**Walking tow-robot kit: product brief**

**Who and why**
- Pupils aged 10 and up build a wooden robot figure that walks on two legs and tows a two-wheeled cart carrying its cells. They should see how a motor's turning becomes steps.
- We sell to a school-supply wholesaler who reviews the range every year and often asks for a new figure. A new face or outline must not need new tooling.
- 20,000 kits a year.

**Walking**
- At least 40 mm/s, straight ahead, on a level table.
- Never tips over, at any point of the step.
- Stands still when switched off, wherever the legs are.
- Legs held by a child's hand must not break anything.

**Size and mass**
- Within 140 mm long, 70 mm wide and 120 mm high while walking.
- At most 130 g with cells.

**Power**
- Two AA alkaline cells (IEC LR6, up to 14.5 mm diameter and 50.5 mm long), supplied by the user: 3 V.
- At most 0.75 W at the motor's rated load; 6 hours' running on one set.
- A switch that a child can see and understand.
- Cells are changed by hand. The cart takes 20 N of downward push while standing on its wheels.

**Building**
- Wood glue, a bench vice and a light hammer are at hand. No soldering.
- Running gaps and leg timing come out right without measuring.
- The finished robot always walks forwards, with no wiring to check.

**Environment and standards**
- Dry classrooms, 10 to 30 °C.
- Toy safety to EN 71-1 and EN IEC 62115, including a blocked motor.

**Open**
- Construction, processes and suppliers.

The designer's answer:

**What one foot has to carry**

A two-legged walker spends its time on one foot, so I start with balance. If the cart is rigid with the body, its two wheels and the lower foot make three points of support, and nothing has to balance. I measure from the crankshaft: back along the cart, and up along the body.

The legs run 22.3 mm from the middle and the wheels 24.5 mm, with the cart axle 94 mm behind the crankshaft. When the standing foot is furthest back, it touches the table about 95.5 mm ahead of the axle. The line from it to the opposite wheel crosses the middle 95.5 × 24.5 / 46.8 = 50 mm ahead of the axle. The centre of mass must stay behind that crossing. I estimate it at 47 mm, which leaves 3 mm.

That settles where the cells go. Moved about 50 mm forward into the body, their 46 g out of 105 g would shift the centre by 22 mm, and the robot would fall onto its lifted foot. They go in the cart, with the holder hard against the cart's end. Laid across between the wheels, the 59.5 mm holder plus 7 mm each side for wheel and collar makes 73.5 mm, over the 70 mm limit. Laid across ahead of the wheels, it would sit no further back than lengthwise. So they lie lengthwise.

The sole matters as much. The chassis leans back 6 to 9 degrees, so a square sole would stand on its heel, about 84 mm ahead of the axle late in the step. The crossing would then be at 44 mm, and the robot would tip. I cut the sole as an arc of 45 mm radius, lowest at the toe, so contact rolls forward during the step.

**From motor to step**

Each leg hangs on a crank pin and slides on a fixed guide rod 40 mm higher, so the foot draws an oval. With a 4.5 mm crank and the sole 17.5 mm below the pin, the foot strokes 9 × 57.5 / 40 = 12.9 mm, or 25.9 mm of travel a turn. The rod slides 9 mm in a 13.5 mm slot and stays about 1 mm from either end.

For 40 mm/s the crank needs 93 rpm. With the whole 130 g limit on one pin, it needs 1.28 N × 4.5 mm = 5.8 mN m. A standard 130 motor with a slow 3 V winding gives 0.76 mN m at 6,400 rpm and 0.25 A, which is 0.75 W. A spur train would need several stages and could let the legs sag when switched off. One single-start worm on a 50-tooth gear gives 50:1 in two mouldings. At an estimated 35 % efficiency the crank gets 0.76 × 50 × 0.35 = 13 mN m at 128 rpm. The fuse in the holder's lead costs about 0.28 V at this load, or 800 rpm at the motor. That leaves 112 rpm at the crank, so 48 mm/s before slip. The lead angle is 5.7 degrees, which should hold the legs.

The motor stands upright behind the chest, shaft down. Lying along the robot it would push the back plate some 13 mm rearward and the length to about 139 mm, with only 1 mm in hand.

Held legs are the worst load. The motor stalls at 2.9 mN m, so the crank sees 51 mN m and one pin 51 / 4.5 = 11.3 N. On the 2.5 mm crankshaft, 10.75 mm out from the middle of the body side, that is 121 N mm, or 79 MPa, which is easy for C45 steel. A foot blocked near a dead centre of the crank can load the pin harder, and that needs a test. On the gear it is 51 / 12.5 = 4.1 N.

**A body that sets its own gaps**

All ten wooden shapes are 2.5 mm plywood, laser cut, with the face scored 0.3 mm deep. Moulded or stamped plates would need a new tool for each figure; here a new figure is a new file. Tabs are 8 mm wide, or 12 mm on the upper motor plate, mostly with 0.1 mm of play for glue. The motor plates' tabs have no play along the cart, because they set the 15 mm between worm and crankshaft. Small nibs in those plates are crushed by the motor's bosses, so the motor cannot shift either. The rods run in 2.7 mm holes in the bare, waxed wood, at about 0.02 m/s.

Children should not set play by eye, so every rod has shoulders. I have them cold headed from C45 wire, knurled and nickel plated; turning this many small rods would be slower. A collar is pushed until it stops, and the play is right. The guide rod is 55 mm long and the crank pins 10 mm, so they end inside their collars; at 60 and 12.5 mm they would stand about 2 mm out, toward a child's fingers. A flat at each end of the crankshaft meets a D-shaped bore in the crank disc. With its hollow side to the body the disc goes on at one angle only, and the same disc at both ends puts the pins half a turn apart.

The gear and discs are acetal and the worm is PA6, all injection moulded and pressed on. Collars and spacers are soft LDPE: six collars grip the rod ends, and six loose spacers hold the discs and legs away from the body.

The gear stands out below the body and ahead of it, where fingers could reach it and the worm. A guard of clear ABS, injection moulded, closes the body's front and bottom, and the gear still shows. At its lowest the gear is 3.9 mm above the table. A gap of 0.7 mm and a wall of 0.8 mm leave 2.4 mm free under the guard. It has a tab on each side, pressed into the body side, and can't come out once the sides are glued. It sits far forward, where its 1.9 g takes 0.9 mm of the balance, so I keep the wall thin.

**The cart and its wiring**

The cart sides reach forward as arms, 7.6 mm deep, and take the back plate's cross tabs. Pushing with 20 N on the front end of the cells, 57 mm ahead of the axle, puts 20 × 57 / 97 = 11.8 N on the foot. With one foot down, the arm on that side can get nearly all of it: 11.8 × 55 = 650 N mm at its root, or 27 MPa, which needs a test. The same force turns the body against the cart with 11.8 × 30 = 354 N mm. A single tab on each side would be twisted by it: about 13 MPa in shear if shared evenly, around the limit of plywood, and past it if not. So each arm reaches down to a second tab on the back plate, 20 mm below the first. The twist becomes a push and a pull of 354 / 20 = 17.7 N, even with all of it on one side. Taken 7 mm out from the body side, that is 124 N mm, or about 10 MPa in bending. The floor hangs on the sides' tabs by glue alone. The same push puts 20 × 57 / 32 = 36 N on the two front slots, whose 80 mm² of long faces carry 0.45 MPa.

The holder is bought, with an open knife switch across its rear. Its blade rises at 25 degrees even when shut, so the grip stands above the cart's rim. The leads come fitted with a keyed two-pin plug and socket, which fixes the wiring's polarity without soldering. The motor's leads run down behind it through two notches in the lower plate. The socket sits in the back plate's lower edge, and the cart floor starts 23.5 mm behind that plate, so a finger reaches the plug from below.

I order the holder with two additions. With both cells put in reversed, the robot would run backwards. So two ribs, 6.2 mm apart and 1.2 mm deep, flank each plus contact, whose head stands out only 0.5 mm. A cell's nub fits between them, but a flat minus end stops 0.7 mm short, and reversed cells do nothing.

The other addition is a resettable fuse in the red lead, which carries 0.3 A and trips at 0.6 A. Without it a blocked motor would draw up to 1 A until someone switched it off. The fuse adds about 1.1 ohms to the motor's 3, so a blocked motor draws 3 / 4.1 = 0.73 A and trips it. On cells worn below 0.6 × 4.1 = 2.5 V it doesn't trip. It also takes about a quarter off the motor's stall, which the sums for held legs leave out as a reserve.

**Building it**

Lower plate, worm and upper plate go onto the motor, and the gear goes onto the crankshaft and into its guard. The two body sides close over both, then the figure and back plates lock them. The guide rod, spacers, discs with their pins, legs and collars follow from outside. The cart closes over the back plate's tabs, then come axle, wheels, holder, plug and cells. Wax goes on the gear and running holes. Cells change by hand. The motor is shut in for good once the sides are glued, which I accept for a frame without screws.

**Check against the brief**

- Size: met. About 126 mm long, 61 mm wide with rod float, and 104 mm high at the top of its nod, against 140, 70 and 120 mm.
- Mass: met by estimate, 105 g with cells.
- Speed: 48 mm/s before slip; to be tested on real tables.
- Not tipping: 3 mm in hand by estimate with alkaline cells; to be tested. Lighter zinc-carbon cells would leave only about 0.5 mm.
- Straight walking: to be tested. Nothing steers it.
- Standing still when off: to be tested with wax on the worm.
- Held legs: to be tested. The crankshaft sees 79 MPa with the force square to the crank, and more near a dead centre. Walking forward pulls the worm off its shaft with up to 4.1 N, and only the press fit resists.
- Power: 3 V × 0.25 A = 0.75 W at rated load, exactly the limit. The motor's supplier must confirm 0.25 A as a maximum before I call it met.
- Six hours: 6 × 0.25 = 1.5 Ah at most, within the 2 Ah or so that a usual alkaline AA gives at this current; to be tested.
- Cell size: met. The troughs are 14.6 mm wide, and the longest cell leaves the spring 54.5 − 0.5 − 50.5 = 3.5 mm.
- Switch: in plain sight, with its grip about 1.5 mm above the cart's rim. Whether a child understands it is to be tested with pupils.
- Seeing how it walks: the gear shows through its guard, and the cranks turn outside the body. The same pupils must show whether they can follow it.
- 20 N on the cart: to be tested. With two tabs on each side, the back plate sees about 10 MPa in bending. The weakest place is the root of an arm, which can see 27 MPa, and the floor relies on well-applied glue.
- Building: no soldering and no measuring, met. Gear, discs and legs can still be put on the wrong way round, so the instructions must show them. The tightest press fits will need the vice or hammer; to be tested with pupils.
- Always forwards: met. The keyed plug leaves no wiring to check, and the holder's ribs keep reversed cells from making contact.
- New figure without tooling: met, as only the cutting file changes. Each gram added to the figure plate takes about 0.4 mm of the balance, so that sum must be redone for every figure.
- 20,000 kits a year: not shown. With 14 plywood pieces a kit, the lasers must cut 280,000 a year, and their cutting time has to be worked out.
- 10 to 30 °C: not shown. A resettable fuse carries less when warm and needs more to trip when cold, so its data must confirm 0.25 A carried at 30 °C and a trip at 0.73 A at 10 °C.
- Toy safety: to be tested. A blocked motor draws 0.73 A, which trips the fuse, but on cells below about 2.5 V nothing switches it off by itself. The test must show how soon the fuse trips, and how warm the motor gets on worn cells. The guard closes off gear and worm, and the guide rod and crank pins end inside their collars.

**Open points**

Release waits for the tests, sums and suppliers' data named above.

design.py (build123d, millimetres) builds the pieces and their assembly, and ends with product, the parts list, where each made piece names the folder of its shop programs. Its other words: bodies: what moves as one, the first standing still; joins: how the copies of a body hold; joints: a tree, each at 0 in the pose drawn; holds_by: the pair that keeps a setting, or hand, or load; stops: copies that meet at the end of a range; loops: pins that close a linkage; couples: gears, screws, belts and cables; rolls: how it runs on the floor; cables: drawn only; order: each copy with the way it comes from, and how far; show: about six seconds of the product at work; along: threaded on before the wire is fixed; bends: pressed aside as the other moves; yearly: how many are made in a year; spec: the ratings, loads, sizes and flows of such a product; drives: what moves each axis. Part 1 of 2:

FILE: design.py
"""A plywood kit that walks on two crank-driven legs and pulls its cells in a cart."""
import math

from build123d import *


# The chassis leans back as one. Its places are (x, v, w) from the middle of the crankshaft:
# x to the robot's left, v back along the cart, w up along the body.

# Plywood and fits
PLY = 2.5
TAB = 8
GLUE_GAP = 0.1  # a slot is this much larger than its tab, both ways
CORNER = 1
SCORE_W, SCORE_DEPTH = 0.3, 0.3
ROD_D, ROD_END_D, ROD_CHAMFER = 2.5, 2, 0.3
RUN_HOLE = ROD_D + 0.2  # a rod turns in the bare, waxed wood, at 0.1 MPa and 0.02 m/s
COLLAR_BORE = ROD_END_D - 0.1  # a soft push fit
TIGHT, KNURL_L = 0.08, 1.5  # a hard moulding is a press fit on its rod, and a short knurl grips it
MOUTH, MOUTH_ANGLE = 0.15, 40  # a slim lead-in, which leaves a land for a rod's shoulder
LEAD_IN = 0.3
END_PLAY = 0.25
DRAFT, MOULD_FILLET = 1, 0.5

# Body
BODY_INNER = 20.6
BODY_FRONT, BODY_BACK = -3, 26
BODY_BOTTOM, BODY_TOP = -5.5, 43
SIDE_X = (BODY_INNER + PLY) / 2
CHEST_TAB_W = 29
BACK_TABS_W = (5, 35)
GUIDE_V, GUIDE_W = 2, 40
CROSS_ROD_L = 55  # ends inside its collars

# Figure plate
CHEST, CHEST_BOTTOM = 30, 14
NECK_WIDTH, NECK_H = 10, 3.5
HEAD_WIDTH, HEAD_H, HEAD_R = 28, 22.5, 4
EAR_OUT, EAR_H, EAR_R = 3.2, 7, 2.5
CAP_WIDTH, CAP_H, CAP_R = 17, 2, 1.8
STEM_WIDTH, KEY_RISE = 3.4, 7
KEY_X, KEY_R, KEY_WAIST, KEY_HOLE = 4.6, 3.8, 3.4, 3.8
CHEST_TOP = CHEST_BOTTOM + CHEST
CHIN = CHEST_TOP + NECK_H
CROWN = CHIN + HEAD_H
HEAD_MIDDLE = CHIN + HEAD_H / 2
KEY_W = CROWN + CAP_H + KEY_RISE
EYES = ((-6.6, 59.1, 6.2), (5.8, 61.9, 8))  # x, w, diameter
SMILE = ((-10, 52.6), (-8.3, 51), (-6, 50.5), (5.5, 52), (10, 56))
BUTTON_X, BUTTON_W, BUTTON_D = 10.7, 39.2, 3
GRILLE_WIDTH, GRILLE_H, GRILLE_BOTTOM, GRILLE_CELLS = 17.2, 5.3, 18.5, 4

# Gearing: a single-start right-hand worm on a plain spur gear, 50 : 1
MODULE, TEETH, PRESSURE_ANGLE = 0.5, 50, 20
GEAR_FACE, GEAR_HUB_D, GEAR_HUB_L, GEAR_BLEND = 3, 5.5, 2.5, 1.5
GEAR_SEAT_D, FLANGE_D, FLANGE_T = 2.8, 4, 0.8  # the gear passes over the shaft's end and stops on a flange
GEAR_BACKLASH, WORM_BACKLASH, ROOT_FILLET = 0.05, 0.1, 0.15
WORM_D, WORM_L, WORM_TOP, WORM_VENT = 6, 10, 7, 1.2
WORM_LEAD = math.pi * MODULE
WORM_V = MODULE * TEETH / 2 + WORM_D / 2 - MODULE  # the crankshaft's play opens the mesh by 0.1, for a contact ratio of 1.67

# Clear guard round the gear and under the worm; its lowest point stays 2.4 above the table
GUARD_R, GUARD_T, GUARD_LAP, GUARD_BACK = 14.5, 0.8, 1.2, 24.5
GUARD_TAB_V, GUARD_TAB_W, GUARD_TAB_T = 7.2, -2, 2

# Motor, a standard 130 can, shaft down, terminals to the rear
MOTOR_D, MOTOR_FLATS, MOTOR_L, MOTOR_CAP_L = 20.1, 15.1, 25, 5
MOTOR_BOSS_D, MOTOR_BOSS_L, MOTOR_SHAFT_D, MOTOR_SHAFT_OUT, MOTOR_SHAFT_L = 6.15, 1.7, 2, 10, 38
MOTOR_REAR_D, MOTOR_REAR_L, MOTOR_REAR_FLAT = 10, 2.3, 3.55
BLOCK_WIDTH, BLOCK_OUT = 8.5, 1.4  # terminal block
TERMINAL_L, TERMINAL_WIDTH, TERMINAL_T, TERMINAL_EYE, TERMINAL_SPLAY = 2.1, 2, 0.3, 1, 30
TERMINAL_ROOT = Vector(MOTOR_FLATS / 2 + BLOCK_OUT - TERMINAL_T, BLOCK_WIDTH / 2 + TERMINAL_T / 5, 2.1 - MOTOR_L)
CRIMP_WIDTH, CRIMP_DEPTH = 1.8, 2.2
MOTOR_FACE_W = 11.7
SEAT_PLAY, NIB_R, NIB_CRUSH = 0.15, 1, 0.04  # nibs in the plates' holes are crushed by the bosses, so the motor has no play
UPPER_PLATE_W = MOTOR_FACE_W + MOTOR_L
WORM_BORE_L = WORM_TOP - MOTOR_FACE_W + MOTOR_SHAFT_OUT
UPPER_PLATE_FRONT, MOTOR_TAB = 5, 12  # clears the guide rod
LOWER_PLATE_FRONT = 10.1  # clears the gear
LOWER_TAB_V = (LOWER_PLATE_FRONT + BODY_BACK) / 2

# Cranks, collars and legs
CRANK_R, CRANK_ANGLE = 4.5, 10
CRANKSHAFT_L, PIN_L = 41, 10
FLAT_DEPTH = 0.5  # a flat at each end of the crankshaft clocks the disc, and its end stops it
DISC_D, DISC_T, DISC_RIM, DISC_WEB, DISC_HUB_D = 24, 3.5, 1.5, 1.5, 5
COLLAR_D, COLLAR_TIP_D, COLLAR_L, COLLAR_EDGE = 5.6, 4.4, 4, 0.4
LEG_WIDTH, LEG_TOP, LEG_SOLE = 13.5, 51, 17.5
SOLE_R, SOLE_AHEAD = 45, 7  # one arc for both feet, lowest at the toe: the robot rolls onto it and stays on one foot and both wheels
SLOT_L = 13.5
SIDE_OUT = BODY_INNER / 2 + PLY
DISC_X = SIDE_OUT + END_PLAY + COLLAR_L
DISC_SEAT = CRANKSHAFT_L / 2 - DISC_X
LEG_X = SIDE_OUT + 2 * COLLAR_L + END_PLAY  # two spacers keep each leg from the body
LEG_COLLAR_X = LEG_X + PLY + END_PLAY
PIN_SEAT = DISC_T - 0.2
PIN_X = DISC_X + DISC_T - PIN_SEAT

# Cart
CART_INNER, FLOOR_WIDTH = 37, 46
CART_FRONT, CART_REAR = 52, 101
FLOOR_TOP, CART_TOP = 17, 31.2
CART_MIDDLE = (FLOOR_TOP + CART_TOP) / 2
CART_X = (CART_INNER + PLY) / 2
DIP_V, DIP_L, DIP_DEPTH, DIP_BLEND = 78.5, 25, 3.2, 8
ARM_BOTTOM, ARM_R = 23.6, 2.5
HITCH_V, HITCH_W = BODY_BACK + PLY / 2, (ARM_BOTTOM + CART_TOP) / 2
HITCH_DROP = 20  # down to each arm's second tab, so that a push on the cart twists neither
KNOB_L, KNOB_H, KNOB_R = 11, 11.6, 3.5
END_V = 96.7
FLOOR_TAB_V = 62
AXLE_V, AXLE_W, AXLE_L = 94, 9.2, 60
WHEEL_D, WHEEL_HUB_D, SPOKES = 31, 8, 5
WHEEL_X = FLOOR_WIDTH / 2 + END_PLAY
WHEEL_COLLAR_X = WHEEL_X + PLY + END_PLAY

# Rods, as diameter and length of each step. What is pushed on stops at a shoulder, which leaves the end play.
CRANKSHAFT_STEPS = ((ROD_D, (CRANKSHAFT_L - GEAR_FACE) / 2 - GEAR_HUB_L), (GEAR_SEAT_D, GEAR_HUB_L + GEAR_FACE), (FLANGE_D, FLANGE_T), (ROD_D, (CRANKSHAFT_L - GEAR_FACE) / 2 - FLANGE_T))
PIN_STEPS = ((ROD_END_D, PIN_SEAT), (ROD_D, LEG_COLLAR_X - PIN_X - PIN_SEAT), (ROD_END_D, PIN_X + PIN_L - LEG_COLLAR_X))
GUIDE_STEPS, AXLE_STEPS = (((ROD_END_D, length / 2 - x), (ROD_D, 2 * x), (ROD_END_D, length / 2 - x)) for length, x in ((CROSS_ROD_L, LEG_COLLAR_X), (AXLE_L, WHEEL_COLLAR_X)))

# The middles of the straight knurls, which are rolled up by 0.1 across; the rods are drawn plain
CRANKSHAFT_KNURLS = (DISC_SEAT / 2, CRANKSHAFT_L / 2, CRANKSHAFT_L - DISC_SEAT / 2)
PIN_KNURLS = (PIN_SEAT / 2, LEG_COLLAR_X - PIN_X + COLLAR_L / 2)
GUIDE_KNURLS, AXLE_KNURLS = ([length / 2 + side * (x + COLLAR_L / 2) for side in (-1, 1)] for length, x in ((CROSS_ROD_L, LEG_COLLAR_X), (AXLE_L, WHEEL_COLLAR_X)))

# Holder for two AA cells (IEC LR6); its knife switch bridges the cells at the rear
CELL_D, CELL_L, CELL_NUB_D, CELL_NUB_L = 14.3, 50.3, 5.1, 1.2
CELL_PITCH, CELL_Z, CELL_ROOM, TROUGH_D = 15, 8.25, 54.5, 14.6
HOLDER_WIDTH, HOLDER_H, HOLDER_SIDE_H, HOLDER_WALL = 32, 14, 11, 1.2
HOLDER_FOOT_R, HOLDER_EAR_R, HOLDER_NOTCH, HOLDER_RIB_H = 3, 5, 3, 4.5
SWITCH_BAY = 2.6
PLUS_RIB, PLUS_GAP = 1.2, 6.2  # ribs beside each plus contact let a cell's nub in, and keep a flat minus end off
EYELET_D, EYELET_BORE, EYELET_HEAD_D, EYELET_HEAD = 3, 2, 5, 0.5
SPRING_D, SPRING_TIP_D, SPRING_WIRE, SPRING_TURNS, SPRING_PRESS = 8.5, 4, 0.6, 3, 0.4
SPRING_FREE, SPRING_FITTED = 7, CELL_ROOM - CELL_L - EYELET_HEAD  # 3.3 of squeeze at 1.55 N/mm: 5.1 N, and 3.4 N on the shortest cell, of 49.2
BLADE_L, BLADE_WIDTH, BLADE_T = 27, 5, 0.6
BLADE_SHUT = 25  # shut, the blade still rises so steeply that its whole grip stands above the cart's rim
HANDLE_L, HANDLE_WIDTH, HANDLE_T = 5.5, 5.8, 2.4
TANG_L, TANG_WIDTH, TANG_PRESS = 3.5, 3, 0.06
CLIP_T, CLIP_WIDTH, CLIP_X, CLIP_FOOT, CLIP_TOP, CLIP_PRESS = 0.3, 2, -4.3, 5, 14, 0.2
BLADE_STOP_X, BLADE_STOP_Z = 11.5, 12.5
BLADE_Y = CELL_ROOM / 2 + HOLDER_WALL + SWITCH_BAY / 2
HOLDER_V = END_V - PLY / 2 - BLADE_Y - SWITCH_BAY / 2  # against the cart's end, so that the cells' weight lies on the wheels
TAPE_L, TAPE_WIDTH, TAPE_T, TAPE_V = 30, 24, 1, 70
HOLDER_FRONT = HOLDER_V - CELL_ROOM / 2 - HOLDER_WALL
EYELET_W = FLOOR_TOP + TAPE_T + CELL_Z

# Leads, and their keyed 2-pin connector (JST PH, 2.0 pitch) in the back plate's lower edge
LEAD_D, LEAD_BEND, LEAD_POINTS, LEAD_PITCH = 1, 3.2, 30, 2
LEAD_X, LEAD_V, LEAD_NOTCH = 5.5, 24.6, 1.2  # the motor's leads pass the lower plate here
LOOP_IN, LOOP_OUT, LOOP_W = 21.5, 45, 8  # slack before the socket and behind the plug
SOCKET_WIDTH, SOCKET_H, SOCKET_L, SOCKET_NECK, SOCKET_RIB = 7.6, 6, 6, 5.8, 1
PLUG_WIDTH, PLUG_H, PLUG_L, PLUG_IN, PLUG_RIM, PLUG_KEY, PLUG_PRESS = 4.8, 3.5, 6.85, 4.5, 0.5, 0.8, 0.04
SOCKET_W = BODY_BOTTOM + SOCKET_H / 2

LOW = (Align.CENTER, Align.CENTER, Align.MIN)
HIGH = (Align.CENTER, Align.CENTER, Align.MAX)
STANDING = (Align.CENTER, Align.MIN)


def both(x, y):
    return [(-x, y), (x, y)]


def near(sketch, *points):
    """The corners of a sketch that lie nearest to the points."""
    return [sketch.vertices().sort_by_distance((x, y, 0))[0] for x, y in points]


def figure_scores():
    """Middle lines of the grooves: eyes, buttons, smile, grille, and the seams of cap, ears and neck."""
    rings = (*EYES, *[(x, w, BUTTON_D) for x, w in both(BUTTON_X, BUTTON_W)])
    seams = ((GRILLE_WIDTH, GRILLE_BOTTOM), (GRILLE_WIDTH, GRILLE_BOTTOM + GRILLE_H), (NECK_WIDTH, CHEST_TOP), (NECK_WIDTH, CHIN), (CAP_WIDTH, CROWN))
    with BuildLine():
        lines = [CenterArc((x, w), d / 2, 0, 360) for x, w, d in rings]
        lines.append(ThreePointArc(*SMILE[:3]))
        for point in SMILE[3:]:
            lines.append(TangentArc(lines[-1] @ 1, point, tangent=lines[-1] % 1))
        lines += [Line(*both((width + SCORE_W) / 2, w)) for width, w in seams]
        lines += [PolarLine((GRILLE_WIDTH * (k / GRILLE_CELLS - 0.5), GRILLE_BOTTOM), GRILLE_H, 90) for k in range(GRILLE_CELLS + 1)]
        lines += [PolarLine(start, EAR_H + SCORE_W, 90) for start in both(HEAD_WIDTH / 2, HEAD_MIDDLE - (EAR_H + SCORE_W) / 2)]
    return [line.edge() for line in lines]


def wheel_scores():
    """Middle lines of the grooves: the hub ring and the spokes."""
    with BuildLine():
        hub = CenterArc((0, 0), WHEEL_HUB_D / 2, 0, 360)
        spokes = [PolarLine(hub @ (k / SPOKES), (WHEEL_D - WHEEL_HUB_D) / 2, 360 * k / SPOKES) for k in range(SPOKES)]
    return [line.edge() for line in (hub, *spokes)]


def score_sketch(lines):
    """The scored lines at their width, on the plywood's upper face."""
    with BuildSketch(Plane.XY.offset(PLY)) as scores:
        for line in lines:
            if line.is_closed:
                with Locations(line.arc_center):
                    Circle(line.radius + SCORE_W / 2)
                    Circle(line.radius - SCORE_W / 2, mode=Mode.SUBTRACT)
            else:
                trace(line, SCORE_W)
    return scores.sketch


def can_sketch():
    """The flat-sided outline of a 130 motor."""
    with BuildSketch() as outline:
        Circle(MOTOR_D / 2)
        Rectangle(MOTOR_FLATS, MOTOR_D, mode=Mode.INTERSECT)
    return outline.sketch


def seat_sketch(d, first, nibs):
    """The hole for a motor's boss, with nibs a third of a turn apart."""
    with BuildSketch() as seat:
        Circle(d / 2 + SEAT_PLAY)
        with PolarLocations(d / 2 - NIB_CRUSH + NIB_R, nibs, first, 120 * nibs):
            Circle(NIB_R, mode=Mode.SUBTRACT)
    return seat.sketch


def make_figure_plate():
    """Sketched in x and w."""
    waist = Vector(0, KEY_W + KEY_WAIST / 2)
    to_lobe = Vector(KEY_X, KEY_W) - waist
    flank = to_lobe.normalized().rotate(Axis.Z, math.degrees(math.asin(KEY_R / to_lobe.length)))
    touch = waist + flank * math.sqrt(to_lobe.length**2 - KEY_R**2)
    with BuildPart() as plate:
        with BuildSketch() as outline:
            with Locations((0, CHEST_BOTTOM)):
                RectangleRounded(CHEST, CHEST, CORNER, align=STANDING)
            with Locations((0, CHEST_TOP)):
                Rectangle(NECK_WIDTH, NECK_H, align=STANDING)
            with Locations((0, HEAD_MIDDLE)):
                RectangleRounded(HEAD_WIDTH, HEAD_H, HEAD_R)
                RectangleRounded(HEAD_WIDTH + 2 * EAR_OUT, EAR_H, EAR_R)
            with Locations((0, CROWN)):
                RectangleRounded(CAP_WIDTH, 2 * CAP_H, CAP_R)
                Rectangle(STEM_WIDTH, CAP_H + KEY_RISE, align=STANDING)
            with BuildLine():  # wind-up key
                low, low_waist = (touch.X, 2 * KEY_W - touch.Y), (0, KEY_W - KEY_WAIST / 2)
                Line(low_waist, low)
                ThreePointArc(low, (KEY_X + KEY_R, KEY_W), touch)
                Line(touch, waist)
                mirror(about=Plane.YZ)
            make_face()
            fillet(near(outline, (0, waist.Y)), CORNER)
            with Locations(*both(KEY_X, KEY_W)):
                Circle(KEY_HOLE / 2, mode=Mode.SUBTRACT)
            with Locations(*both(SIDE_X, CHEST_TAB_W)):
                Rectangle(PLY + GLUE_GAP, TAB + GLUE_GAP, mode=Mode.SUBTRACT)
        extrude(amount=PLY)
        extrude(score_sketch(figure_scores()), SCORE_DEPTH, dir=(0, 0, -1), mode=Mode.SUBTRACT)
    return plate.part


def make_body_side():
    """Sketched in v and w."""
    with BuildPart() as side:
        with BuildSketch():
            with Locations(((BODY_FRONT + BODY_BACK) / 2, BODY_BOTTOM)):
                RectangleRounded(BODY_BACK - BODY_FRONT, BODY_TOP - BODY_BOTTOM, CORNER, align=STANDING)
            with Locations((BODY_FRONT, CHEST_TAB_W), *[(BODY_BACK, w) for w in BACK_TABS_W]):
                RectangleRounded(2 * PLY, TAB, LEAD_IN)
            with Locations((0, 0), (GUIDE_V, GUIDE_W)):
                Circle(RUN_HOLE / 2, mode=Mode.SUBTRACT)
            with Locations((WORM_V, UPPER_PLATE_W + PLY / 2)):  # these two slots set the mesh, and have no play along v
                Rectangle(MOTOR_TAB, PLY + GLUE_GAP, mode=Mode.SUBTRACT)
            with Locations((GUARD_TAB_V, GUARD_TAB_W)):
                Rectangle(TAB + GLUE_GAP, GUARD_TAB_T - TIGHT, mode=Mode.SUBTRACT)
            with Locations((LOWER_TAB_V, MOTOR_FACE_W - PLY / 2)):
                Rectangle(TAB, PLY + GLUE_GAP, mode=Mode.SUBTRACT)
        extrude(amount=PLY)
    return side.part


def make_upper_motor_plate():
    """Sketched in x and v. It holds the motor down, centres its rear boss and keys it by the boss's flat."""
    with BuildSketch() as keyed:  # a push fit on the 130 motor's rear boss
        add(seat_sketch(MOTOR_REAR_D, 30, 2))
        split(bisect_by=Plane.XZ.offset(MOTOR_REAR_FLAT), keep=Keep.BOTTOM)
    with BuildPart() as plate:
        with BuildSketch():
            with Locations((0, UPPER_PLATE_FRONT)):
                Rectangle(BODY_INNER, BODY_BACK - UPPER_PLATE_FRONT, align=STANDING)
            with Locations((0, WORM_V)):
                RectangleRounded(2 * SIDE_OUT, MOTOR_TAB, LEAD_IN)
                add(keyed.sketch, mode=Mode.SUBTRACT)
        extrude(amount=PLY)
    return plate.part


def make_lower_motor_plate():
    """Sketched in x and v. It centres the motor's boss and takes the worm's thrust; its notches keep the leads off the worm."""
    with BuildPart() as plate:
        with BuildSketch():
            with Locations((0, LOWER_TAB_V)):
                Rectangle(BODY_INNER, BODY_BACK - LOWER_PLATE_FRONT)
                RectangleRounded(2 * SIDE_OUT, TAB, LEAD_IN)
            with Locations((0, WORM_V)):
                add(seat_sketch(MOTOR_BOSS_D, 90, 3), mode=Mode.SUBTRACT)  # a push fit on the 130 motor's front boss
            with Locations(*both(LEAD_X, BODY_BACK)):
                SlotCenterToCenter(2 * (BODY_BACK - LEAD_V), LEAD_NOTCH, rotation=90, mode=Mode.SUBTRACT)
        extrude(amount=PLY)
    return plate.part


def make_back_plate():
    """Sketched in x and w. Its two cross arms are the hitch."""
    with BuildPart() as plate:
        with BuildSketch():
            with Locations((0, BODY_BOTTOM)):
                RectangleRounded(CHEST, BODY_TOP - BODY_BOTTOM, CORNER, align=STANDING)
            with Locations((0, HITCH_W), (0, HITCH_W - HITCH_DROP)):
                Rectangle(CART_INNER, KNOB_H)
                RectangleRounded(CART_INNER + 2 * PLY, TAB, LEAD_IN)
            with Locations(*[place for w in BACK_TABS_W for place in both(SIDE_X, w)]):
                Rectangle(PLY + GLUE_GAP, TAB + GLUE_GAP, mode=Mode.SUBTRACT)
            with Locations((0, SOCKET_W)):  # the motor's socket slides up into this notch
                Rectangle(SOCKET_NECK + GLUE_GAP, SOCKET_H, mode=Mode.SUBTRACT)
        extrude(amount=PLY)
    return plate.part


def make_leg():
    """The origin is the crank pin."""
    with BuildPart() as leg:
        with BuildSketch() as outline:
            with Locations((0, -LEG_SOLE)):
                Rectangle(LEG_WIDTH, LEG_SOLE + LEG_TOP - LEG_WIDTH / 2, align=STANDING)
            with Locations((-SOLE_AHEAD, SOLE_R - LEG_SOLE)):
                Circle(SOLE_R, mode=Mode.INTERSECT)
            fillet(near(outline, *both(LEG_WIDTH / 2, -LEG_SOLE)), CORNER)
            with Locations((0, LEG_TOP - LEG_WIDTH / 2)):
                Circle(LEG_WIDTH / 2)
            Circle(RUN_HOLE / 2, mode=Mode.SUBTRACT)
            with Locations((0, GUIDE_W)):
                Rectangle(RUN_HOLE, SLOT_L, mode=Mode.SUBTRACT)
        extrude(amount=PLY)
    return leg.part


def make_cart_side():
    """Sketched in v and w."""
    dip_ends = [(DIP_V + way * DIP_L / 2, CART_TOP) for way in (1, -1)]
    with BuildPart() as side:
        with BuildSketch() as outline:
            with BuildLine():
                Polyline(dip_ends[1], (HITCH_V, CART_TOP), (HITCH_V, ARM_BOTTOM), (CART_FRONT, ARM_BOTTOM), (CART_FRONT, FLOOR_TOP), (CART_REAR, FLOOR_TOP), (CART_REAR, CART_TOP), dip_ends[0])
                ThreePointArc(dip_ends[0], (DIP_V, CART_TOP - DIP_DEPTH), dip_ends[1])
            make_face()
            with Locations((HITCH_V, HITCH_W - HITCH_DROP / 2)):
                RectangleRounded(KNOB_L, KNOB_H + HITCH_DROP, KNOB_R)
            fillet(near(outline, *dip_ends), DIP_BLEND)
            fillet(near(outline, (CART_FRONT, ARM_BOTTOM), (HITCH_V + KNOB_L / 2, CART_TOP), (HITCH_V + KNOB_L / 2, ARM_BOTTOM)), ARM_R)
            fillet(near(outline, (CART_REAR, CART_TOP)), CORNER)
            with Locations((FLOOR_TAB_V, FLOOR_TOP)):
                RectangleRounded(TAB, 2 * PLY, LEAD_IN)
            with Locations((AXLE_V, AXLE_W)):  # the axle lug passes through the floor
                Rectangle(TAB, FLOOR_TOP - AXLE_W, align=STANDING)
                Circle(TAB / 2)
                Circle(RUN_HOLE / 2, mode=Mode.SUBTRACT)
            with Locations((HITCH_V, HITCH_W), (HITCH_V, HITCH_W - HITCH_DROP), (END_V, CART_MIDDLE)):
                Rectangle(PLY + GLUE_GAP, TAB + GLUE_GAP, mode=Mode.SUBTRACT)
        extrude(amount=PLY)
    return side.part


def make_cart_floor():
    """Sketched in x and v."""
    with BuildPart() as floor:
        with BuildSketch():
            with Locations((0, CART_FRONT)):
                RectangleRounded(FLOOR_WIDTH, CART_REAR - CART_FRONT, CORNER, align=STANDING)
            with Locations(*both(CART_X, FLOOR_TAB_V), *both(CART_X, AXLE_V)):
                Rectangle(PLY + GLUE_GAP, TAB + GLUE_GAP, mode=Mode.SUBTRACT)
        extrude(amount=PLY)
    return floor.part


def make_cart_end():
    with BuildPart() as end:
        with BuildSketch():
            Rectangle(CART_INNER, CART_TOP - FLOOR_TOP)
            RectangleRounded(CART_INNER + 2 * PLY, TAB, LEAD_IN)
        extrude(amount=PLY)
    return end.part


def make_wheel():
    with BuildPart() as wheel:
        with BuildSketch():
            Circle(WHEEL_D / 2)
            Circle(RUN_HOLE / 2, mode=Mode.SUBTRACT)
        extrude(amount=PLY)
        extrude(score_sketch(wheel_scores()), SCORE_DEPTH, dir=(0, 0, -1), mode=Mode.SUBTRACT)
    return wheel.part


def circles(part, d):
    return part.edges().filter_by(GeomType.CIRCLE).filter_by(lambda edge: abs(edge.radius - d / 2) < 1e-6)


def make_gear():
    """Involute spur gear; a tooth points along +x."""
    pitch_r = MODULE * TEETH / 2
    root_r, tip_r, base_r = pitch_r - 1.25 * MODULE, pitch_r + MODULE, pitch_r * math.cos(math.radians(PRESSURE_ANGLE))

    def flank(r, way, turn):
        involute = lambda radius: math.tan(math.acos(base_r / radius)) - math.acos(base_r / radius)
        half = (math.pi * MODULE / 2 - GEAR_BACKLASH) / (2 * pitch_r) + involute(pitch_r) - involute(r)
        return Vector(r, 0).rotate(Axis.Z, turn + way * math.degrees(half))

    with BuildPart() as gear:
        with BuildSketch() as teeth:
            with BuildLine():
                for k in range(TEETH):
                    turn = 360 * k / TEETH
                    for way in (-1, 1):
                        ThreePointArc(*[flank(r, way, turn) for r in (root_r, pitch_r, tip_r)])
                    RadiusArc(flank(tip_r, 1, turn), flank(tip_r, -1, turn), tip_r)
                    RadiusArc(flank(root_r, -1, turn + 360 / TEETH), flank(root_r, 1, turn), root_r)
            make_face()
            fillet(teeth.vertices().filter_by(lambda corner: Vector(corner).length < pitch_r), ROOT_FILLET)
        extrude(amount=GEAR_FACE)
        with BuildSketch():
            Circle(GEAR_HUB_D / 2)
        extrude(amount=-GEAR_HUB_L, taper=DRAFT)
        fillet(circles(gear, GEAR_HUB_D), GEAR_BLEND)
        Hole((GEAR_SEAT_D - TIGHT) / 2)
        chamfer(circles(gear, GEAR_SEAT_D - TIGHT), LEAD_IN)
    return gear.part


def make_worm():
    """The origin is on the axis, level with the point of mesh; the groove faces -y there."""
    pitch_r, slope = WORM_D / 2 - MODULE, math.tan(math.radians(PRESSURE_ANGLE))
    root_r, clear_r = pitch_r - 1.25 * MODULE, WORM_D / 2 + 0.1
    half = lambda r: WORM_LEAD / 4 + WORM_BACKLASH / 2 + (r - pitch_r) * slope
    with BuildPart() as groove:
        with BuildSketch(Plane.XZ) as section:
            Polygon((root_r, -half(root_r)), (clear_r, -half(clear_r)), (clear_r, half(clear_r)), (root_r, half(root_r)), align=None)
            fillet(section.vertices().group_by(Axis.X)[0], ROOT_FILLET)
        sweep(path=Edge.make_helix(WORM_LEAD, WORM_LEAD, pitch_r), is_frenet=True)
    with BuildPart() as worm:
        with Locations((0, 0, WORM_TOP)):
            Cylinder(WORM_D / 2, WORM_L, align=HIGH)
            CounterBoreHole(WORM_VENT / 2, (MOTOR_SHAFT_D - TIGHT) / 2, WORM_BORE_L)  # the motor's shaft stops on the bore's floor
        chamfer(circles(worm, MOTOR_SHAFT_D - TIGHT).sort_by(Axis.Z)[-1], LEAD_IN)
        for k in range(math.floor((WORM_TOP - WORM_L) / WORM_LEAD) - 1, math.ceil(WORM_TOP / WORM_LEAD) + 1):
            with Locations(Location((0, 0, k * WORM_LEAD), (0, 0, -90))):
                add(groove.part, mode=Mode.SUBTRACT)
    return worm.part


def guard_sketch(less=0):
    """The guard's section in v and w. It opens up and back: that way it leaves its mould, and takes in the gear."""
    with BuildSketch() as tub:
        with Locations(Rot(0, 0, 45) * Pos(GUARD_R / 2, 0, 0)):
            SlotCenterToCenter(GUARD_R, 2 * (GUARD_R - less))
        with Locations((0, BODY_BOTTOM + less)):
            Rectangle(GUARD_BACK, GUARD_R, align=Align.MIN)
    return tub.sketch


def make_gear_guard():
    """Sketched in v and w, from the middle to both sides. Its draft is left undrawn."""
    with BuildPart() as guard:
        with BuildSketch():
            add(guard_sketch())
            with Locations((BODY_FRONT + GUARD_LAP, BODY_BOTTOM + GUARD_LAP)):  # the end walls just lap the body sides, clear of crankshaft and worm
                Rectangle(4 * GUARD_R, 4 * GUARD_R, align=Align.MIN, mode=Mode.SUBTRACT)
            with Locations((0, CHEST_BOTTOM - END_PLAY)):
                Rectangle(4 * GUARD_R, 4 * GUARD_R, align=STANDING, mode=Mode.SUBTRACT)
            with Locations((GUARD_TAB_V, GUARD_TAB_W - GUARD_TAB_T / 2)):
                Rectangle(TAB, 2 * GUARD_TAB_T)
        extrude(amount=BODY_INNER / 2 - GLUE_GAP, both=True)
        with BuildSketch():
            with Locations((GUARD_TAB_V, GUARD_TAB_W)):
                Rectangle(TAB, GUARD_TAB_T)
        extrude(amount=SIDE_OUT - GLUE_GAP, both=True)
        extrude(guard_sketch(GUARD_T), BODY_INNER / 2 - GLUE_GAP - GUARD_T, both=True, mode=Mode.SUBTRACT)
    return guard.part


def make_crank_disc():
    """The flat face, toward the leg, lies on z = 0. The pin's hole lies on +x and the bore's flat on +y, so two discs face to face have their pins half a turn apart."""
    with BuildPart() as disc:
        with BuildSketch():
            Circle(DISC_D / 2)
        extrude(amount=DISC_T, taper=DRAFT)
        with BuildSketch(Plane.XY.offset(DISC_T)):
            Circle(DISC_D / 2 - DISC_RIM)
        extrude(amount=DISC_WEB - DISC_T, taper=DRAFT, mode=Mode.SUBTRACT)
        with BuildSketch(Plane.XY.offset(DISC_WEB)):
            with Locations((CRANK_R / 2, 0)):
                SlotCenterToCenter(CRANK_R, DISC_HUB_D)
        extrude(amount=DISC_T - DISC_WEB, taper=DRAFT)
        fillet(disc.faces().filter_by(Plane.XY).group_by(Axis.Z)[1].edges(), MOULD_FILLET)
        Hole((ROD_D - TIGHT) / 2)
        chamfer(circles(disc, ROD_D - TIGHT).sort_by(Axis.Z)[-1], LEAD_IN)
        with Locations((0, ROD_D / 2 - FLAT_DEPTH)):
            Box(ROD_D + 2 * LEAD_IN, FLAT_DEPTH + 2 * LEAD_IN, DISC_T, align=(Align.CENTER, Align.MIN, Align.MIN))
        chamfer(disc.edges().sort_by_distance((0, ROD_D / 2 - FLAT_DEPTH, DISC_T))[0], MOUTH)
        with Locations(Location((CRANK_R, 0, 0), (180, 0, 0))):
            CounterSinkHole((ROD_END_D - TIGHT) / 2, ROD_END_D / 2 + MOUTH, counter_sink_angle=MOUTH_ANGLE)
    return disc.part


def orange_cone():
    """The wide face, on z = 0, bears on the work."""
    with BuildPart() as cone:
        Cone(COLLAR_D / 2, COLLAR_TIP_D / 2, COLLAR_L, align=LOW)
        fillet(cone.edges().sort_by(Axis.Z)[-1], COLLAR_EDGE)
    return cone.part


def make_collar():
    """It grips a rod's end, against the shoulder."""
    with BuildPart() as collar:
        add(orange_cone())
        with Locations(Rot(180, 0, 0)):
            CounterSinkHole(COLLAR_BORE / 2, COLLAR_BORE / 2 + MOUTH, counter_sink_angle=MOUTH_ANGLE)
        chamfer(circles(collar, COLLAR_BORE).sort_by(Axis.Z)[-1], LEAD_IN)
    return collar.part


def make_spacer():
    """It slips over a rod's body, and can clamp nothing."""
    with BuildPart() as spacer:
        add(orange_cone())
        Hole(RUN_HOLE / 2)
        chamfer(circles(spacer, RUN_HOLE).sort_by(Axis.Z)[0], LEAD_IN)
    return spacer.part


def rod_profile(steps):
    """Radius and height of each corner of a stepped rod with chamfered ends, from the axis round to the axis."""
    corners, z = [], 0
    for d, length in steps:
        corners += [(d / 2, z), (d / 2, z + length)]
        z += length
    low, high = corners[0][0], corners[-1][0]
    return [(0, 0), (low - ROD_CHAMFER, 0), (low, ROD_CHAMFER), *corners[1:-1], (high, z - ROD_CHAMFER), (high - ROD_CHAMFER, z), (0, z)]


def rod(steps):
    with BuildPart() as wire:
        with BuildSketch(Plane.XZ):
            Polygon(*rod_profile(steps), align=None)
        revolve(axis=Axis.Z)
    return wire.part


def make_crankshaft():
    """Both flats face +y."""
    with BuildPart() as shaft:
        add(rod(CRANKSHAFT_STEPS))
        with Locations(*[(0, ROD_D / 2 - FLAT_DEPTH, z) for z in (0, CRANKSHAFT_L)]):
            Box(ROD_D, ROD_D, 2 * DISC_SEAT, align=(Align.CENTER, Align.MIN, Align.CENTER), mode=Mode.SUBTRACT)
    return shaft.part


def make_crank_pin():
    return rod(PIN_STEPS)


def make_cross_rod():
    return rod(GUIDE_STEPS)


def make_axle():
    return rod(AXLE_STEPS)


def make_tape_pad():
    with BuildPart() as pad:
        with BuildSketch():
            RectangleRounded(TAPE_WIDTH, TAPE_L, CORNER)
        extrude(amount=TAPE_T)
    return pad.part


def make_motor_can():
    """The front face lies on z = 0 and the shaft points to +z."""
    with BuildPart() as can:
        extrude(can_sketch(), MOTOR_CAP_L - MOTOR_L)
        fillet(can.edges().group_by(Axis.Z)[-1], 0.8)
        Cylinder(MOTOR_BOSS_D / 2, MOTOR_BOSS_L, align=LOW)
        Hole(MOTOR_SHAFT_D / 2 + 0.02)
    return can.part


def make_motor_end_cap():
    with BuildPart() as cap:
        with BuildSketch(Plane.XY.offset(-MOTOR_L)):
            add(can_sketch())
            with Locations((MOTOR_FLATS / 2, 0)):
                RectangleRounded(2 * BLOCK_OUT, BLOCK_WIDTH, 0.2)
        extrude(amount=MOTOR_CAP_L)
        with BuildSketch(Plane.XY.offset(-MOTOR_L)):
            Circle(MOTOR_REAR_D / 2)
            split(bisect_by=Plane.YZ.offset(-MOTOR_REAR_FLAT))
        extrude(amount=-MOTOR_REAR_L)
        with BuildSketch(Plane.XY.offset(-MOTOR_L)):  # recesses for the can's crimps
            with Locations((0, -MOTOR_D / 2), (0, MOTOR_D / 2)):
                SlotOverall(2 * CRIMP_DEPTH, CRIMP_WIDTH, rotation=90)
        extrude(amount=CRIMP_WIDTH / 2, mode=Mode.SUBTRACT)
        Hole(MOTOR_SHAFT_D / 2 + 0.02)
    return cap.part


def make_motor_terminal():
    """A brass tag with an eye; its root is the origin."""
    with BuildPart() as tag:
        with BuildSketch(Plane.YZ) as outline:
            Rectangle(TERMINAL_L, TERMINAL_WIDTH, align=(Align.MIN, Align.CENTER))
            fillet(outline.vertices().group_by(Axis.X)[-1], 0.6)
            with Locations((TERMINAL_L - TERMINAL_WIDTH / 2, 0)):
                Circle(TERMINAL_EYE / 2, mode=Mode.SUBTRACT)
        extrude(amount=TERMINAL_T / 2, both=True)
    return tag.part


def make_motor_shaft():
    with BuildPart() as shaft:
        with Locations((0, 0, MOTOR_SHAFT_OUT)):
            Cylinder(MOTOR_SHAFT_D / 2, MOTOR_SHAFT_L, align=HIGH)
        chamfer(shaft.edges().filter_by(GeomType.CIRCLE), ROD_CHAMFER)
    return shaft.part


def make_holder_tray():
    """The origin is under the middle of the cells; the switch bay is at +y."""
    front, rear = -CELL_ROOM / 2 - HOLDER_WALL, CELL_ROOM / 2 + HOLDER_WALL
    across = lambda y: Plane.XZ.offset(-y)
    shut = math.radians(BLADE_SHUT)
    under_blade = lambda x: (x, CELL_Z + (CELL_PITCH / 2 - x) * math.tan(shut) - BLADE_WIDTH / 2 / math.cos(shut))
    lip = CELL_PITCH + 2 * math.sqrt((TROUGH_D / 2) ** 2 - (HOLDER_SIDE_H - CELL_Z) ** 2)
    with BuildPart() as tray:
        with BuildSketch(across(rear + SWITCH_BAY)) as end:
            Rectangle(HOLDER_WIDTH, HOLDER_H, align=STANDING)
            fillet(end.vertices().group_by(Axis.Y)[-1], HOLDER_EAR_R)
            fillet(end.vertices().group_by(Axis.Y)[0], HOLDER_FOOT_R)
            with Locations((0, HOLDER_SIDE_H)):
                Rectangle(HOLDER_NOTCH, HOLDER_H, align=STANDING, mode=Mode.SUBTRACT)
        extrude(amount=rear + SWITCH_BAY - front)
        with BuildSketch(across(0)):  # troughs, whose lips snap over the cells
            with Locations(*both(CELL_PITCH / 2, CELL_Z)):
                Circle(TROUGH_D / 2)
            with Locations((0, HOLDER_RIB_H)):
                Rectangle(CELL_PITCH, HOLDER_H, align=STANDING)
            with Locations((0, CELL_Z)):
                Rectangle(lip, HOLDER_H, align=STANDING)
            with Locations((0, HOLDER_SIDE_H)):
                Rectangle(HOLDER_WIDTH, HOLDER_H, align=STANDING)
        extrude(amount=CELL_ROOM / 2, both=True, mode=Mode.SUBTRACT)
        with Locations(*[(0, way * (CELL_ROOM - HOLDER_NOTCH) / 2, CELL_Z - 1) for way in (-1, 1)]):
            Box(HOLDER_WIDTH, HOLDER_NOTCH, HOLDER_H, align=LOW, mode=Mode.SUBTRACT)
        with BuildSketch(across(BLADE_Y)):  # switch bay, with a stop for each end of the blade's swing
            with Locations((0, CLIP_FOOT)):
                Rectangle(HOLDER_WIDTH, HOLDER_H, align=STANDING)
            Polygon((-HOLDER_WALL, 0), (HOLDER_WALL, 0), under_blade(HOLDER_WALL), under_blade(-HOLDER_WALL), align=None, mode=Mode.SUBTRACT)
            with Locations((BLADE_STOP_X, BLADE_STOP_Z)):
                Rectangle(HOLDER_WALL, HOLDER_H, align=(Align.MIN, Align.MAX), mode=Mode.SUBTRACT)
        extrude(amount=SWITCH_BAY / 2, both=True, mode=Mode.SUBTRACT)
        with BuildSketch(across(rear)):
            with Locations(*both(CELL_PITCH / 2, CELL_Z)):
                Circle(EYELET_D / 2)
        extrude(amount=rear - front, mode=Mode.SUBTRACT)
        with Locations(*[(side * CELL_PITCH / 2 + way * (PLUS_GAP + PLUS_RIB) / 2, side * (CELL_ROOM - PLUS_RIB) / 2, HOLDER_WALL) for side in (-1, 1) for way in (-1, 1)]):
            Box(PLUS_RIB, PLUS_RIB, HOLDER_SIDE_H - HOLDER_WALL, align=LOW)
    return tray.part


def eyelet(grip):
    """A contact eyelet: its head stands on z = 0, toward the cell, and its tail is rolled over behind the grip."""
    with BuildPart() as rivet:
        Cylinder(EYELET_HEAD_D / 2, EYELET_HEAD, align=LOW)
        Cylinder(EYELET_D / 2, grip, align=HIGH)
        with Locations((0, 0, -grip)):
            Cylinder(EYELET_HEAD_D / 2 - 0.5, EYELET_HEAD, align=HIGH)
        Hole(EYELET_BORE / 2)
    return rivet.part


def spring_contact(grip):
    """An eyelet with the conical spring that presses on a cell's minus end, as the cell squeezes it."""
    height = SPRING_FITTED + SPRING_PRESS - SPRING_WIRE / 2 - EYELET_HEAD
    cone = math.degrees(math.atan((SPRING_D - SPRING_TIP_D) / 2 / height))
    coil = Edge.make_helix(height / SPRING_TURNS, height, SPRING_D / 2, center=(0, 0, EYELET_HEAD), angle=-cone)
    with BuildPart() as contact:
        with BuildSketch(Plane(coil @ 0, z_dir=coil % 0)):
            Circle(SPRING_WIRE / 2)
        sweep(path=coil, is_frenet=True)
        Cylinder(SPRING_D / 2 + SPRING_WIRE, EYELET_HEAD, align=LOW)
        add(eyelet(grip))
        Hole(EYELET_BORE / 2, EYELET_HEAD)
    return contact.part


def make_plus_contact():
    return eyelet(HOLDER_WALL)


def make_minus_spring():
    return spring_contact(HOLDER_WALL)


def make_pivot_contact():
    """The plus contact of the left cell; the blade is riveted on its shoulder."""
    with BuildPart() as contact:
        add(eyelet(HOLDER_WALL + (SWITCH_BAY + BLADE_T) / 2))
        with Locations((0, 0, -HOLDER_WALL)):
            Cylinder(EYELET_HEAD_D / 2 - 0.5, (SWITCH_BAY - BLADE_T) / 2, align=HIGH)
    return contact.part


def make_clip_spring():
    """The minus spring of the right cell; its eyelet holds the clip."""
    return spring_contact(HOLDER_WALL + CLIP_T)


def make_switch_clip():
    """In the tray's coordinates: a strap from the eyelet, and two jaws that pinch the blade."""
    wall, gap = BLADE_Y - SWITCH_BAY / 2, BLADE_T / 2 - CLIP_PRESS
    with BuildPart() as clip:
        with BuildSketch(Plane.XZ.offset(-wall)):
            with Locations((CLIP_X + CLIP_WIDTH / 2, CLIP_FOOT)):
                Rectangle(CLIP_WIDTH + EYELET_HEAD_D, HOLDER_SIDE_H - CLIP_FOOT, align=(Align.MAX, Align.MIN))
            with Locations((-CELL_PITCH / 2, CELL_Z)):
                Circle(EYELET_D / 2, mode=Mode.SUBTRACT)
        extrude(amount=-CLIP_T)
        with BuildSketch(Plane.YZ.offset(CLIP_X)):
            with Locations((wall, CLIP_FOOT)):
                Rectangle(SWITCH_BAY / 2 + gap + CLIP_T, CLIP_T, align=Align.MIN)
            for way in (-1, 1):
                jaw = [(gap, CLIP_FOOT), (gap, CLIP_TOP - 1), (gap + CLIP_T, CLIP_TOP), (gap + 2 * CLIP_T, CLIP_TOP), (gap + CLIP_T, CLIP_TOP - 1), (gap + CLIP_T, CLIP_FOOT)]
                Polygon(*[(BLADE_Y + way * y, z) for y, z in jaw][::-way], align=None)
        extrude(amount=CLIP_WIDTH / 2, both=True)
    return clip.part


def make_switch_blade():
    """The pivot is the origin; the blade lies along -x."""
    with BuildPart() as blade:
        with BuildSketch(Plane.XZ):
            Rectangle(BLADE_L - HANDLE_L, BLADE_WIDTH, align=(Align.MAX, Align.CENTER))
            Rectangle(BLADE_L - HANDLE_L + TANG_L, TANG_WIDTH, align=(Align.MAX, Align.CENTER))
            Circle(BLADE_WIDTH / 2)
            Circle(EYELET_D / 2, mode=Mode.SUBTRACT)
        extrude(amount=BLADE_T / 2, both=True)
    return blade.part


def make_switch_grip():
    """Pushed onto the blade's tang."""
    with BuildPart() as grip:
        with BuildSketch(Plane.XZ) as outline:
            with Locations((HANDLE_L / 2 - BLADE_L, 0)):
                Rectangle(HANDLE_L, HANDLE_WIDTH)
            fillet(outline.vertices().group_by(Axis.X)[0], HANDLE_T)
        extrude(amount=HANDLE_T / 2, both=True)
        fillet(grip.edges().filter_by(Plane.XZ), 0.5)
        with Locations((HANDLE_L - BLADE_L - TANG_L / 2, 0, 0)):
            Box(TANG_L, BLADE_T - TANG_PRESS, TANG_WIDTH - TANG_PRESS, mode=Mode.SUBTRACT)
    return grip.part


def plug_sketch(less=0):
    """The section of a PH plug's nose, with the key that lets it in one way only."""
    with BuildSketch() as nose:
        Rectangle(PLUG_WIDTH - less, PLUG_H - less)
        Rectangle(2 * PLUG_KEY, PLUG_H / 2 + PLUG_KEY, align=STANDING)
    return nose.sketch


def make_motor_socket():
    """The shroud stands on z = 0, and the neck below it takes the back plate."""
    with BuildPart() as socket:  # its two pins are left undrawn
        Box(SOCKET_WIDTH, SOCKET_H, SOCKET_L, align=LOW)
        Box(SOCKET_NECK, SOCKET_H, PLY + GLUE_GAP, align=HIGH)
        with Locations((0, 0, -PLY - GLUE_GAP)):
            Box(SOCKET_WIDTH, SOCKET_H, SOCKET_RIB, align=HIGH)
        with BuildSketch(Plane.XY.offset(SOCKET_L)):
            add(plug_sketch(PLUG_PRESS))
        extrude(amount=-PLUG_IN, mode=Mode.SUBTRACT)
        chamfer(socket.faces().sort_by(Axis.Z)[-1].inner_wires()[0].edges(), LEAD_IN)
    return socket.part


def make_holder_plug():
    """The nose's tip lies on z = 0."""
    with BuildPart() as plug:  # its two contacts are left undrawn
        extrude(plug_sketch(), PLUG_IN)
        with Locations((0, 0, PLUG_IN)):
            Box(PLUG_WIDTH + 2 * PLUG_RIM, PLUG_H + 2 * PLUG_RIM, PLUG_L - PLUG_IN, align=LOW)
    return plug.part


def make_cell():
    """The minus end stands on z = 0."""
    with BuildPart() as cell:
        Cylinder(CELL_D / 2, CELL_L - CELL_NUB_L, align=LOW)
        fillet(cell.edges().filter_by(GeomType.CIRCLE), 0.5)
        Cylinder(CELL_NUB_D / 2, CELL_L, align=LOW)
    return cell.part


def pin_at(side, turn=0):
    return Vector(-side * CRANK_R, 0).rotate(Axis.Z, CRANK_ANGLE + turn)


def leg_angle(side, turn=0):
    pin = pin_at(side, turn)
    return math.degrees(math.atan2(pin.X - GUIDE_V, GUIDE_W - pin.Y))


def lean_at(turn):
    """How far the chassis leans back on its wheels and its lower sole, when the crank has turned so far."""
    centres = [pin_at(side, turn) + Vector(-SOLE_AHEAD, SOLE_R - LEG_SOLE).rotate(Axis.Z, leg_angle(side, turn)) for side in SIDES]
    spans = [Vector(AXLE_V, AXLE_W) - centre for centre in centres]
    return max(math.atan2(span.Y, span.X) - math.asin((WHEEL_D / 2 - SOLE_R) / span.length) for span in spans)


SIDES = (-1, 1)
LEAN = lean_at(0)
CHASSIS = Pos(0, 0, WHEEL_D / 2 + AXLE_V * math.sin(LEAN) - AXLE_W * math.cos(LEAN)) * Rot(-math.degrees(LEAN), 0, 0)
MOTOR = CHASSIS * Pos(0, WORM_V, MOTOR_FACE_W) * Rot(0, 0, 90) * Rot(180, 0, 0)
HOLDER = CHASSIS * Pos(0, HOLDER_V, FLOOR_TOP + TAPE_T)
SOCKET = CHASSIS * Pos(0, BODY_BACK + PLY, SOCKET_W) * Rot(90, 180, 0)
BLADE = HOLDER * Pos(CELL_PITCH / 2, BLADE_Y, CELL_Z) * Rot(0, BLADE_SHUT, 0)


def terminal_at(side):
    return MOTOR * Pos(TERMINAL_ROOT.X, side * TERMINAL_ROOT.Y, TERMINAL_ROOT.Z) * Rot(90 - side * 90, 0, 0) * Rot(0, 0, -TERMINAL_SPLAY)


def lengthwise(x, v=0, w=0, turn=0):
    """Stands a piece along the robot: its x goes back, its y up and its z to the left."""
    return CHASSIS * Pos(x, v, w) * Plane.YZ.location * Rot(0, 0, turn)


def outward(side, x, v=0, w=0):
    """Places a round piece on a cross axis, x from the middle on that side, its z pointing outward."""
    return lengthwise(side * x, v, w) * Rot(0, 90 - side * 90, 0)


def crosswise(v, w=0):
    """Stands a plate across the robot, its back at v."""
    return CHASSIS * Pos(0, v, w) * Plane.XZ.location


def in_trough(side, end, depth=0):
    """At the front (-1) or rear (+1) wall of a trough, z pointing into it."""
    return HOLDER * Pos(side * CELL_PITCH / 2, end * (CELL_ROOM / 2 - depth), CELL_Z) * Rot(end * 90, 0, 0)

if __name__ == "__main__":
    body_side, cart_side, leg, wheel = make_body_side(), make_cart_side(), make_leg(), make_wheel()
    disc, pin, collar, spacer = make_crank_disc(), make_crank_pin(), make_collar(), make_spacer()
    terminal, cell = make_motor_terminal(), make_cell()
    assembly = Compound(children=[
        crosswise(BODY_FRONT) * make_figure_plate(),  # Figure plate-1
        *[lengthwise(s * SIDE_X - PLY / 2) * body_side for s in SIDES],  # Body side
        CHASSIS * Pos(0, 0, UPPER_PLATE_W) * make_upper_motor_plate(),  # Upper motor plate-1
        CHASSIS * Pos(0, 0, MOTOR_FACE_W - PLY) * make_lower_motor_plate(),  # Lower motor plate-1
        crosswise(BODY_BACK + PLY) * make_back_plate(),  # Back plate-1
        MOTOR * make_motor_can(),  # Motor can-1
        MOTOR * make_motor_end_cap(),  # Motor end cap-1
        *[terminal_at(s) * terminal for s in SIDES],  # Motor terminal
        MOTOR * make_motor_shaft(),  # Motor shaft-1
        CHASSIS * Pos(0, WORM_V, 0) * make_worm(),  # Worm-1
        lengthwise(-CRANKSHAFT_L / 2, turn=CRANK_ANGLE) * make_crankshaft(),  # Crankshaft-1
        lengthwise(-GEAR_FACE / 2) * make_gear(),  # Gear-1
        lengthwise(0) * make_gear_guard(),  # Gear guard-1
        *[lengthwise(s * (DISC_X + DISC_T), turn=CRANK_ANGLE) * Rot(0, 90 + s * 90, 0) * disc for s in SIDES],  # Crank disc
        *[outward(s, PIN_X, pin_at(s).X, pin_at(s).Y) * pin for s in SIDES],  # Crank pin
        *[lengthwise(s * (LEG_X + PLY / 2) - PLY / 2, pin_at(s).X, pin_at(s).Y, leg_angle(s)) * leg for s in SIDES],  # Leg
        lengthwise(-CROSS_ROD_L / 2, GUIDE_V, GUIDE_W) * make_cross_rod(),  # Cross rod-1
        lengthwise(-AXLE_L / 2, AXLE_V, AXLE_W) * make_axle(),  # Axle-1
        *[outward(s, SIDE_OUT + END_PLAY) * spacer for s in SIDES],  # Spacer
        *[outward(s, SIDE_OUT, GUIDE_V, GUIDE_W) * spacer for s in SIDES],  # Spacer
        *[outward(s, LEG_X - END_PLAY, GUIDE_V, GUIDE_W) * Rot(180, 0, 0) * spacer for s in SIDES],  # Spacer
        *[outward(s, LEG_COLLAR_X, pin_at(s).X, pin_at(s).Y) * collar for s in SIDES],  # Collar
        *[outward(s, LEG_COLLAR_X, GUIDE_V, GUIDE_W) * collar for s in SIDES],  # Collar
        *[outward(s, WHEEL_COLLAR_X, AXLE_V, AXLE_W) * collar for s in SIDES],  # Collar
        *[lengthwise(s * CART_X - PLY / 2) * cart_side for s in SIDES],  # Cart side
        crosswise(END_V + PLY / 2, CART_MIDDLE) * make_cart_end(),  # Cart end-1
        CHASSIS * Pos(0, 0, FLOOR_TOP - PLY) * make_cart_floor(),  # Cart floor-1
        *[outward(s, WHEEL_X, AXLE_V, AXLE_W) * wheel for s in SIDES],  # Wheel
        CHASSIS * Pos(0, TAPE_V, FLOOR_TOP) * make_tape_pad(),  # Tape pad-1
        HOLDER * make_holder_tray(),  # Holder tray-1
        in_trough(-1, -1) * make_plus_contact(),  # Plus contact-1
        in_trough(1, -1) * make_minus_spring(),  # Minus spring-1
        in_trough(1, 1) * make_pivot_contact(),  # Pivot contact-1
        in_trough(-1, 1) * make_clip_spring(),  # Clip spring-1
        HOLDER * make_switch_clip(),  # Switch clip-1
        BLADE * make_switch_blade(),  # Switch blade-1
        BLADE * make_switch_grip(),  # Switch grip-1
        SOCKET * make_motor_socket(),  # Motor socket-1
        SOCKET * Pos(0, 0, SOCKET_L - PLUG_IN) * make_holder_plug(),  # Holder plug-1
        *[in_trough(s, -s, SPRING_FITTED) * cell for s in SIDES],  # Cell
    ])


def place(frame, x=0, v=0, w=0):
    return list((frame * Pos(x, v, w)).position)


def way(x=0, v=0, w=0):
    return list(Vector(x, v, w).rotate(Axis.X, -math.degrees(LEAN)))


def put(copies, source=None, travel=None):
    return {"put": copies} if source is None else {"put": copies, "from": source, "travel": travel}


def lead(side, *corners):
    """A 28 AWG lead. At plug, socket and motor, red is on the left and black on the right."""
    route = FilletPolyline(*corners, radius=LEAD_BEND).wire()
    points = [["chassis", place(CHASSIS, *route @ (k / LEAD_POINTS)), way(*route % (k / LEAD_POINTS))] for k in range(LEAD_POINTS + 1)]
    return {"d": LEAD_D, "finish": "red plastic" if side > 0 else "black plastic", "through": points}


def holder_lead(side):
    """From the holder's front eyelet on the other side, down behind the back plate, where red crosses ahead of black, and by a loop of slack into the plug."""
    x, v, tail = side * LEAD_PITCH / 2, HOLDER_FRONT - EYELET_HEAD - LEAD_D / 2, BODY_BACK + PLY + SOCKET_L - PLUG_IN + PLUG_L
    return lead(side, (-side * CELL_PITCH / 2, v, EYELET_W - EYELET_D / 2), (x, v - side * LEAD_D, LOOP_W), (x, LOOP_OUT, LOOP_W), (x, LOOP_OUT, SOCKET_W), (x, tail, SOCKET_W))


def motor_lead(side):
    """From the socket, up through the lower plate's notch and behind the motor, to the terminal."""
    x, pin_x = side * LEAD_X, side * LEAD_PITCH / 2
    eye = (CHASSIS.inverse() * terminal_at(side) * Pos(0, TERMINAL_L - TERMINAL_WIDTH / 2, 0)).position
    corners = (pin_x, LOOP_IN, SOCKET_W), (x, LOOP_IN, LOOP_W / 3), (x, LEAD_V, LOOP_W - LEAD_D)
    return lead(side, (pin_x, BODY_BACK - GLUE_GAP - SOCKET_RIB, SOCKET_W), *corners, (x, LEAD_V, eye.Z - TERMINAL_WIDTH / 2))


def walk(since, until):
    turns = range(360 * since + 30, 360 * until + 1, 30)
    return [{"move": {"motor": -turn * TEETH, "roll": turn / 360 * STRIDE, "nod": math.degrees(lean_at(turn) - LEAN)}, "seconds": 0.1, "steady": True} for turn in turns]


def plywood(folder):
    return {"folder": folder, "material": "plywood", "finish": "plywood"}


def steel(folder):
    return {"folder": folder, "material": "steel C45", "finish": "nickel"}


def motor_part(material, finish, grams):
    return {"bought": "small brushed DC motor 130, 3 V, 8700 rpm, 0.25 A, knurled shaft, with soldered leads", "material": material, "finish": finish, "grams": grams}


def holder_part(material, finish, grams, **more):
    return {"bought": f"battery holder 2 x AA with knife switch and leads, 3 V, 1.5 A, springs of {SPRING_FREE} free length, ribs at the plus contacts, resettable fuse in the red lead that holds 0.3 A and trips at 0.6 A", "material": material, "finish": finish, "grams": grams, **more}


LEFT, RIGHT, BACK, FORE, UP, DOWN = way(x=1), way(x=-1), way(v=1), way(v=-1), way(w=1), way(w=-1)
MOTOR_UNIT = ["Motor can-1", "Motor end cap-1", "Motor terminal-1", "Motor terminal-2", "Motor shaft-1"]
HOLDER_UNIT = ["Holder tray-1", "Plus contact-1", "Minus spring-1", "Pivot contact-1", "Clip spring-1", "Switch clip-1", "Switch blade-1", "Switch grip-1"]
STOP = Vector(BLADE_STOP_X - CELL_PITCH / 2, BLADE_STOP_Z - CELL_Z)
BLADE_SWING = 180 - math.degrees(math.atan2(STOP.Y, STOP.X) + math.asin(BLADE_WIDTH / 2 / STOP.length))
TAIL = Vector(CART_REAR - CORNER - AXLE_V, CART_TOP - CORNER - AXLE_W)
NOD_MOST = math.degrees(math.atan2(TAIL.Y, TAIL.X) + math.asin((WHEEL_D / 2 - CORNER) / TAIL.length) - LEAN)  # tipped up until the cart's tail meets the floor
STRIDE = 4 * CRANK_R * (GUIDE_W + LEG_SOLE) / GUIDE_W  # two steps, one turn of the crank

product = {
    "name": "Wooden walking kit",
    "yearly": 20000,
